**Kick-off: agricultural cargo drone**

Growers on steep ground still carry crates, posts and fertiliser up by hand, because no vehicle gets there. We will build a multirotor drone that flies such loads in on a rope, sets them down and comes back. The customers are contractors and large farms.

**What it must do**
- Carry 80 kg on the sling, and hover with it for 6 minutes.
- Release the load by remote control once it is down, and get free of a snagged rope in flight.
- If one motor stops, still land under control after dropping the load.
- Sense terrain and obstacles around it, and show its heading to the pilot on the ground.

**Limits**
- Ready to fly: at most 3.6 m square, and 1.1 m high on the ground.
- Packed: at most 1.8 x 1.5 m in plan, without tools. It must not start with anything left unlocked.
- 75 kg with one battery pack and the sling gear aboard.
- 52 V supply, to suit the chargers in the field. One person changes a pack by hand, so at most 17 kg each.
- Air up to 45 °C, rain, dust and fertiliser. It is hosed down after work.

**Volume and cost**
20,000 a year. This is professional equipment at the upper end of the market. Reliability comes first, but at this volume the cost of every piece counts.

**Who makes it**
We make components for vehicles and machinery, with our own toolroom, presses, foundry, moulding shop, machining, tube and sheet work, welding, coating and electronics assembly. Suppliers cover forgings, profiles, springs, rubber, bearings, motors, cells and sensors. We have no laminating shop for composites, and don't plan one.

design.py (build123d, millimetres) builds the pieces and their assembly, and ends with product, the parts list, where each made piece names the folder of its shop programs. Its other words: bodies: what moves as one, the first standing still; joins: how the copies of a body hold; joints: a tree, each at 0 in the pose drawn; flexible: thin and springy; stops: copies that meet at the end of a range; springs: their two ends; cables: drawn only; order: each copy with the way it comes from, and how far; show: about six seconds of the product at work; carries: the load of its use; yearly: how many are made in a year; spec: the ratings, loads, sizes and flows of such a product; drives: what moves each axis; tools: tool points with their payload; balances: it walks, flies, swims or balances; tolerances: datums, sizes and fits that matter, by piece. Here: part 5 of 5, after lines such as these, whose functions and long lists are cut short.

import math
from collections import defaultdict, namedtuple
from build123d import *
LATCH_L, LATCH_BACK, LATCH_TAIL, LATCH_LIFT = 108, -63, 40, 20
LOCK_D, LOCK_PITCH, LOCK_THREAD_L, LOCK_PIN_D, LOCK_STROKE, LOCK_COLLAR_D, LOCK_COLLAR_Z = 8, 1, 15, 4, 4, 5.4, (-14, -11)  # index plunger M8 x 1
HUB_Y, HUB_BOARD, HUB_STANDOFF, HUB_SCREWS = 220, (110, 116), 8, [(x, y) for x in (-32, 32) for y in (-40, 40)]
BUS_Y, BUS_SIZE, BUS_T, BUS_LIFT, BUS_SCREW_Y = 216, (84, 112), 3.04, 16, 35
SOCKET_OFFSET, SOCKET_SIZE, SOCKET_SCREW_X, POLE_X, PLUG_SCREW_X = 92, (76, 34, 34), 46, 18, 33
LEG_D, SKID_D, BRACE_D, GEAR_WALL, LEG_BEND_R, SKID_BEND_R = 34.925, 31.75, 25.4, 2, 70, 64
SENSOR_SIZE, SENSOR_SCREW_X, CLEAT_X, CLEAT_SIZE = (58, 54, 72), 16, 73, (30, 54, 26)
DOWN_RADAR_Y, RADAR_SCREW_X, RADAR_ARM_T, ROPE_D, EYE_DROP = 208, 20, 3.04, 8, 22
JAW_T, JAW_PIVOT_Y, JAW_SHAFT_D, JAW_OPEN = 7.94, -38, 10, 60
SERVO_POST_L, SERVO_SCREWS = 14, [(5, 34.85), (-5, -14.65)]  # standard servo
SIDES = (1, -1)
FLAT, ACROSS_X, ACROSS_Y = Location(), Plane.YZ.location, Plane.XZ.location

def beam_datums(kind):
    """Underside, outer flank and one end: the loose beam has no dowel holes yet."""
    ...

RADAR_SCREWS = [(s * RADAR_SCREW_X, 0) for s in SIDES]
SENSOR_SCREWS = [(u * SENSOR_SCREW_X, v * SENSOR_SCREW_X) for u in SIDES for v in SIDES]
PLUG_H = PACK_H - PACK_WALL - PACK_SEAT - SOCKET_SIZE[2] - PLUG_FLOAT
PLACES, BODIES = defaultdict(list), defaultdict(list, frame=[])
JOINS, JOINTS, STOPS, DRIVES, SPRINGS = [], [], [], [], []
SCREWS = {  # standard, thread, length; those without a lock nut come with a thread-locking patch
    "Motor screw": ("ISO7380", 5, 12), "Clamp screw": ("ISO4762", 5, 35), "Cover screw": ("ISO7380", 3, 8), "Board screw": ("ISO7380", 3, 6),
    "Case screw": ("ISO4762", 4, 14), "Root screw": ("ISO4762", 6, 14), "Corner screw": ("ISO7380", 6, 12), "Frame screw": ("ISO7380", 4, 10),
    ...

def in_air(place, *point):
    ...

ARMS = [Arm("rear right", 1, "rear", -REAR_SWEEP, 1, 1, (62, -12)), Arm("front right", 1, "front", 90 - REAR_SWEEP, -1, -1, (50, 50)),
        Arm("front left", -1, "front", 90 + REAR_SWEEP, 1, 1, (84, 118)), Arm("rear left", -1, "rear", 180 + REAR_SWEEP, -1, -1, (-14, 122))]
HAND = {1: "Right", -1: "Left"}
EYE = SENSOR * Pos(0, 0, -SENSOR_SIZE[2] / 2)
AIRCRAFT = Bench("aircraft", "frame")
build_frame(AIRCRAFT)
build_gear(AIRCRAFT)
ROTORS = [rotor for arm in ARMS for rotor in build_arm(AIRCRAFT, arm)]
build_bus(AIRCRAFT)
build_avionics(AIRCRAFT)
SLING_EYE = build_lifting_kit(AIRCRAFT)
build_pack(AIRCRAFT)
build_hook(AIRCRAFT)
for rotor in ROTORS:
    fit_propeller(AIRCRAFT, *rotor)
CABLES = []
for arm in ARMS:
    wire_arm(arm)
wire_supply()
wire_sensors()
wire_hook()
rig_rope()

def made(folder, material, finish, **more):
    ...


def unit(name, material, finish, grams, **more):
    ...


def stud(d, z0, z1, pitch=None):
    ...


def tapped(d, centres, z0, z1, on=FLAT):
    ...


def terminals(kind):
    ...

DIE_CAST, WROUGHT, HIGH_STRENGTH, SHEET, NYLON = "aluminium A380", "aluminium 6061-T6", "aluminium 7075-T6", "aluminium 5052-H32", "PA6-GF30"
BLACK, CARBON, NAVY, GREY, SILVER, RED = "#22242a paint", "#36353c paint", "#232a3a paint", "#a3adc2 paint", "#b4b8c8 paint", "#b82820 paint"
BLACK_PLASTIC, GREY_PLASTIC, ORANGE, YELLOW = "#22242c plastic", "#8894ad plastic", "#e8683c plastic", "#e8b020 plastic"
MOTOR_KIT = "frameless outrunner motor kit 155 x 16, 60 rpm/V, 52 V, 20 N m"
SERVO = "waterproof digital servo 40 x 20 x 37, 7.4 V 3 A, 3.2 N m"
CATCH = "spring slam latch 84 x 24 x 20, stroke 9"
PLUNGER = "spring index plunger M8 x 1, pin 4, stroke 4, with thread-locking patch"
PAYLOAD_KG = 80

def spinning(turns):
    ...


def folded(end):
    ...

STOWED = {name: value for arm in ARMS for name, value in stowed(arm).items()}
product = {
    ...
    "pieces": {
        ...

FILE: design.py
        "Antenna band": made("antenna_band", NYLON, BLACK_PLASTIC),
        "Right corner": made("right_corner", DIE_CAST, GREY),
        "Left corner": made("left_corner", DIE_CAST, GREY),
        "Cross beam": made("cross_beam", WROUGHT, GREY),
        "Right side beam": made("right_side_beam", WROUGHT, GREY),
        "Left side beam": made("left_side_beam", WROUGHT, GREY),
        "Belly plate": made("belly_plate", WROUGHT, GREY),
        "Deck plate": made("deck_plate", SHEET, GREY),
        "Bus plate": made("bus_plate", "copper", BLACK),
        "Plus bar": made("plus_bar", "copper", RED),
        "Plus post": made("plus_post", "copper", RED),
        "Minus post": made("minus_post", "copper", BLACK),
        "Hood": made("hood", "ASA", GREY_PLASTIC),
        "Radar tower": made("radar_tower", "ASA", GREY_PLASTIC),
        "Nose": made("nose", "ASA", GREY_PLASTIC),
        "Pack case": made("pack_case", "PC-ABS V0", "#56647a plastic"),
        "Pack lid": made("pack_lid", "PC-ABS V0", "#485269 plastic"),
        "Pack handle": made("pack_handle", NYLON, GREY_PLASTIC),
        "Pack bay": made("pack_bay", NYLON, BLACK_PLASTIC),
        "Pack holder": made("pack_holder", NYLON, BLACK_PLASTIC),
        "Rear leg socket": made("rear_leg_socket", DIE_CAST, NAVY),
        "Front leg socket": made("front_leg_socket", DIE_CAST, NAVY),
        "Rear leg": made("rear_leg", WROUGHT, NAVY),
        "Rear leg left": made("rear_leg_left", WROUGHT, NAVY),
        "Front leg": made("front_leg", WROUGHT, NAVY),
        "Front leg left": made("front_leg_left", WROUGHT, NAVY),
        "Right skid": made("right_skid", WROUGHT, NAVY),
        "Left skid": made("left_skid", WROUGHT, NAVY),
        "Brace": made("brace", WROUGHT, NAVY),
        "Skid sleeve": made("skid_sleeve", WROUGHT, "aluminium"),
        "Brace sleeve": made("brace_sleeve", WROUGHT, "aluminium"),
        "Foot": made("foot", NYLON, BLACK_PLASTIC),
        "Tee half": made("tee_half", NYLON, BLACK_PLASTIC),
        "Tee counter half": made("tee_counter_half", NYLON, BLACK_PLASTIC),
        "Right cheek": made("right_cheek", SHEET, BLACK),
        "Left cheek": made("left_cheek", SHEET, BLACK),
        "Crossbar": made("crossbar", WROUGHT, BLACK),
        "Rope cleat": made("rope_cleat", NYLON, ORANGE),
        "Radar arm": made("radar_arm", SHEET, BLACK),
        "Hook plate": made("hook_plate", "structural steel S355", "zinc steel"),
        "Hook jaw": made("hook_jaw", "structural steel S355", "zinc steel"),
        "Jaw shaft": made("jaw_shaft", "brass C360", "brass"),
        "Hook shell": made("hook_shell", NYLON, BLACK_PLASTIC),
        "Hook base": made("hook_base", NYLON, BLACK_PLASTIC),
        "Stator": unit(MOTOR_KIT, "copper", "copper", 1150),
        "Magnet ring": unit(MOTOR_KIT, "steel", "steel", 350),
        "Potting": unit("two-part silicone potting compound", "silicone", "grey rubber", 62),
        "Bearing outer ring": {"bought": "BEARING 6004"},
        "Bearing inner ring": {"bought": "BEARING 6004"},
        "Bore circlip": unit("circlip DIN 472 42 x 1.75", "spring steel", "blackened steel", 5.4, flexible=True),
        "Shaft circlip": unit("circlip DIN 471 20 x 1.2", "spring steel", "blackened steel", 1.3),
        "Blade bush": unit("plain bush 10 x 12 x 12", "sintered bronze", "bronze", 3),
        "Blade washer": unit("thrust washer 10 x 34 x 0.5, faced with PTFE", "stainless steel", "stainless steel", 2.8),
        "Disc spring": unit("disc spring DIN 2093 B, 20 x 10.2 x 0.8, stainless", "stainless spring steel 301", "stainless steel", 1.46, flexible=True),
        "Blade bolt": unit("shoulder screw 10 x 20, M8, ISO 7379, 12.9, with thread-locking patch DIN 267-27", "alloy steel 12.9", "blackened steel", 26.5, threads=[stud(8, -2.8, -13)]),
        "Fold bush": unit("flanged composite bush 10 x 12 x 7, flange 18", "mild steel strip with sintered bronze and PTFE lining", "tin-plated steel", 3.4),
        "Pin clip": {"bought": "DIN6799 8", "flexible": True},
        "Cross pin": unit("slotted spring pin ISO 8752 6 x 65, heavy duty", "stainless spring steel 301", "stainless steel", 9),
        "Spigot pin": unit("slotted spring pin ISO 8752 6 x 60, heavy duty", "stainless spring steel 301", "stainless steel", 8.4),
        "Stop pin": unit("slotted spring pin ISO 8752 6 x 75, heavy duty", "stainless spring steel 301", "stainless steel", 10.5),
        "Latch pin": unit("slotted spring pin ISO 8752 6 x 24, heavy duty", "stainless spring steel 301", "stainless steel", 3.4),
        "Corner dowel": unit("hardened dowel pin ISO 8734 8 m6 x 12, stainless", "stainless steel 420", "stainless steel", 4.6),
        "Plunger body": unit(PLUNGER, "stainless steel", "stainless steel", 8, threads=[stud(LOCK_D, 0, -LOCK_THREAD_L, LOCK_PITCH)]),
        "Plunger pin": unit(PLUNGER, "stainless steel", BLACK_PLASTIC, 6),
        "Cable tie": unit("cable tie 4.8 x 200, weatherproof", "pa6", "black plastic", 1, flexible=True),
        "Latch sensor": unit("flush-mounting inductive proximity sensor 6 x 15, range 1.5 mm, 12 V 10 mA", "stainless steel", "stainless steel", 4),
        "Cable clip": unit("nylon P-clip 12 mm, 10 wide, M4, black", "pa6", "black plastic", 0.95, flexible=True),
        "Grommet": unit("rubber grommet 8.5 x 12 x 5", "rubber EPDM", "black rubber", 1),
        "Whip antenna": unit("whip antenna 2.4 and 5.8 GHz, 9 x 72", "TPU", BLACK_PLASTIC, 10),
        "Positioning antenna": unit("helical RTK GNSS antenna 50 x 64, stud M12 x 1", "ASA", GREY_PLASTIC, 60, threads=[stud(12, 0, -11, 1)]),
        "Antenna nut": {"bought": "ISO4035 M12x1"},
        "Camera": unit("sealed fisheye camera module 14 x 22, 5 V 1 W", "aluminium", BLACK_PLASTIC, 12),
        "Front radar": unit("phased-array radar module 76 x 50 x 130, 12 V 12 W", "aluminium", BLACK, 380, threads=tapped(4, RADAR_SCREWS, 0, 9)),
        "Rear radar": unit("millimetre-wave radar 54 x 36 x 35 with tube saddle, 12 V 3 W", "ASA", GREY_PLASTIC, 80, threads=tapped(4, RADAR_SCREWS, -BRACE_D / 2, -25)),
        "Down radar": unit("terrain radar 90 x 85, 12 V 5 W", "ASA", BLACK_PLASTIC, 240, threads=tapped(4, RADAR_SCREWS, 0, -9)),
        "Lidar": unit("solid-state lidar 64 x 55 x 52, 12 V 7 W", "aluminium", BLACK, 260, threads=tapped(4, RADAR_SCREWS, 0, 9)),
        "Flight controller": unit("flight controller with IMU, RTK receiver and radio, finned case, 12 V 15 W", "aluminium", "aluminium", 260),
        "Bus insulator": unit("standoff insulator 18 x 16, M5 both ends", "bakelite", "#8a2a20 plastic", 12, threads=tapped(5, [(0, 0)], 0, 7) + tapped(5, [(0, 0)], BUS_LIFT, BUS_LIFT - 7)),
        "Arm fuse": unit("bolt-down fuse MIDI 70 V 125 A, M5", "copper", "tin-plated steel", 4),
        "Hub fuse": unit("sealed blade fuse holder with M5 eye and fuse 80 V 3 A", "PA6-GF30 V0", BLACK_PLASTIC, 7),
        "Ring terminal": unit("crimp ring terminal M4, 0.5 to 1.5 mm2", "copper", "tin-plated steel", 0.8),
        "Arm power socket": unit("keyed two-pole power socket with screw terminals, 80 V 180 A", "PA6-GF30 V0", YELLOW, 18, threads=terminals("Arm")),
        "Arm power plug": unit("keyed two-pole power plug 80 V 180 A", "PA6-GF30 V0", YELLOW, 20),
        "Main power socket": unit("keyed two-pole power socket with screw terminals, 80 V 500 A", "PA6-GF30 V0", YELLOW, 40, threads=terminals("Main")),
        "Main power plug": unit("keyed two-pole power plug 80 V 500 A", "PA6-GF30 V0", YELLOW, 45),
        "Pack socket": unit("blade battery connector, touch-proof sealed female half, floating, for 14 mm pins, 80 V 500 A", "PA6-GF30 V0", BLACK_PLASTIC, 150),
        "Pack plug": unit("blade battery connector, male half with guide pins, 80 V 500 A", "PA6-GF30 V0", BLACK_PLASTIC, 150,
                          threads=tapped(4, [(s * PLUG_SCREW_X, 0) for s in SIDES], PLUG_H, PLUG_H - 8.2)),
        "Cell stack": unit("potted lithium pouch battery 14S, 52 V 41 Ah, with protection, thermistor, short-circuit fuse, precharge and 500 A switch", "aluminium laminate", "aluminium", 13400),
        "Catch case": unit(CATCH, "aluminium", SILVER, 60),
        "Catch bolt": unit(CATCH, "aluminium", BLACK, 18),
        "Force sensor": unit("three-axis force sensor 2 kN, 58 x 54 x 72, CAN, 12 V 1 W", "aluminium", "#56606f paint", 480,
                             threads=tapped(10, [(0, 0)], -SENSOR_SIZE[2] / 2, 20 - SENSOR_SIZE[2] / 2) + tapped(6, SENSOR_SCREWS, -SENSOR_SIZE[1] / 2, 13 - SENSOR_SIZE[1] / 2, ACROSS_Y)),
        "Eye bolt": unit("swivel lifting eye M10, 230 kg, painted, with thread-locking patch DIN 267-27", "steel", "#e8683c paint", 110, threads=[stud(10, 0, 17)]),
        "Rope cutter": unit("clamp-on hot-wire rope cutter for 8 mm rope, 12 V 24 W, with thermal fuse", "PPS-GF40", ORANGE, 20),
        "Servo case": unit(SERVO, "pa6, glass-filled", BLACK_PLASTIC, 63.8),
        "Servo output": unit(SERVO, "steel", "steel", 1.2),
        "Hook cell": unit("lithium-ion battery 2S 18500, potted in a hard case, IP67, 7.4 V 1800 mAh, with protection and thermistor", "ABS", BLACK_PLASTIC, 90),
        "Hook receiver": unit("potted radio receiver with servo output, power button and charging socket, 7.4 V 4 A", "ABS", BLACK_PLASTIC, 14),
        "Hook spacer": unit("spacer sleeve 14 x 5.3 x 8.4", "stainless steel", "stainless steel", 9),
        "Board standoff": unit("male-female standoff M3 x 8 + 3", "brass", "brass", 1.5, threads=[stud(3, 0, -3)] + tapped(3, [(0, 0)], HUB_STANDOFF, HUB_STANDOFF - 6)),
        "Servo standoff": unit("male-female standoff M3 x 14 + 3", "brass", "brass", 3, threads=[stud(3, 0, -3)] + tapped(3, [(0, 0)], SERVO_POST_L, SERVO_POST_L - 6)),
        "Threaded insert": {"bought": "INSERT M4x5"},
        "Set screw": {"bought": "ISO4026 M3x4"},
        "Lock nut M4": {"bought": "ISO10511 M4", "finish": "blackened steel"},
        "Lock nut M5": {"bought": "ISO7040 M5", "finish": "blackened steel"},
        **{piece: {"bought": f"{standard} {'M' * (standard != 'TAPPING')}{d}x{length}", "finish": "zinc steel" if piece == "Corner screw" else "blackened steel"}
           for piece, (standard, d, length) in SCREWS.items()},
    },
    "bodies": dict(BODIES),
    "joins": JOINS,
    "joints": JOINTS,
    "stops": STOPS,
    "springs": SPRINGS,
    "drives": DRIVES,
    "tools": [{"on": SLING_EYE, "at": in_air(EYE, 0, 0, -2 * EYE_DROP), "payload_kg": PAYLOAD_KG}],
    "carries": [{"on": [SLING_EYE], "newtons": round(PAYLOAD_KG * 9.81)}],
    "balances": True,
    "cables": CABLES,
    "order": AIRCRAFT.steps,
    "tolerances": {
        "Cross beam": beam_datums("cross"),
        "Right side beam": beam_datums("side"),
        "Left side beam": beam_datums("side"),
        "together": [[f"{hand} corner", beam] for hand in HAND.values() for beam in ("Cross beam", f"{hand} side beam")],  # the dowel holes
    },
    "show": [
        {"move": {**spinning(2), "sling.tilt": -10}, "seconds": 1.2, "steady": True},
        {"move": {**spinning(4), "sling.tilt": 0}, "seconds": 1.2, "steady": True},
        {"move": {**{name: turn + STOWED[name] for name, turn in spinning(5).items()}, "jaw": JAW_OPEN}, "seconds": 0.8, "steady": True},
        {"move": {**{name: value for name, value in STOWED.items() if "blade" in name}, **{f"{arm.name} lock": LOCK_STROKE for arm in ARMS}}, "seconds": 0.7},
        {"move": {f"{arm.name} latch": LATCH_LIFT for arm in ARMS}, "seconds": 0.3},
        {"move": folded("front"), "seconds": 1.1},
        {"move": folded("rear"), "seconds": 1.1},
    ],
    "spec": {"grams": 75000, "volts": 52},
}
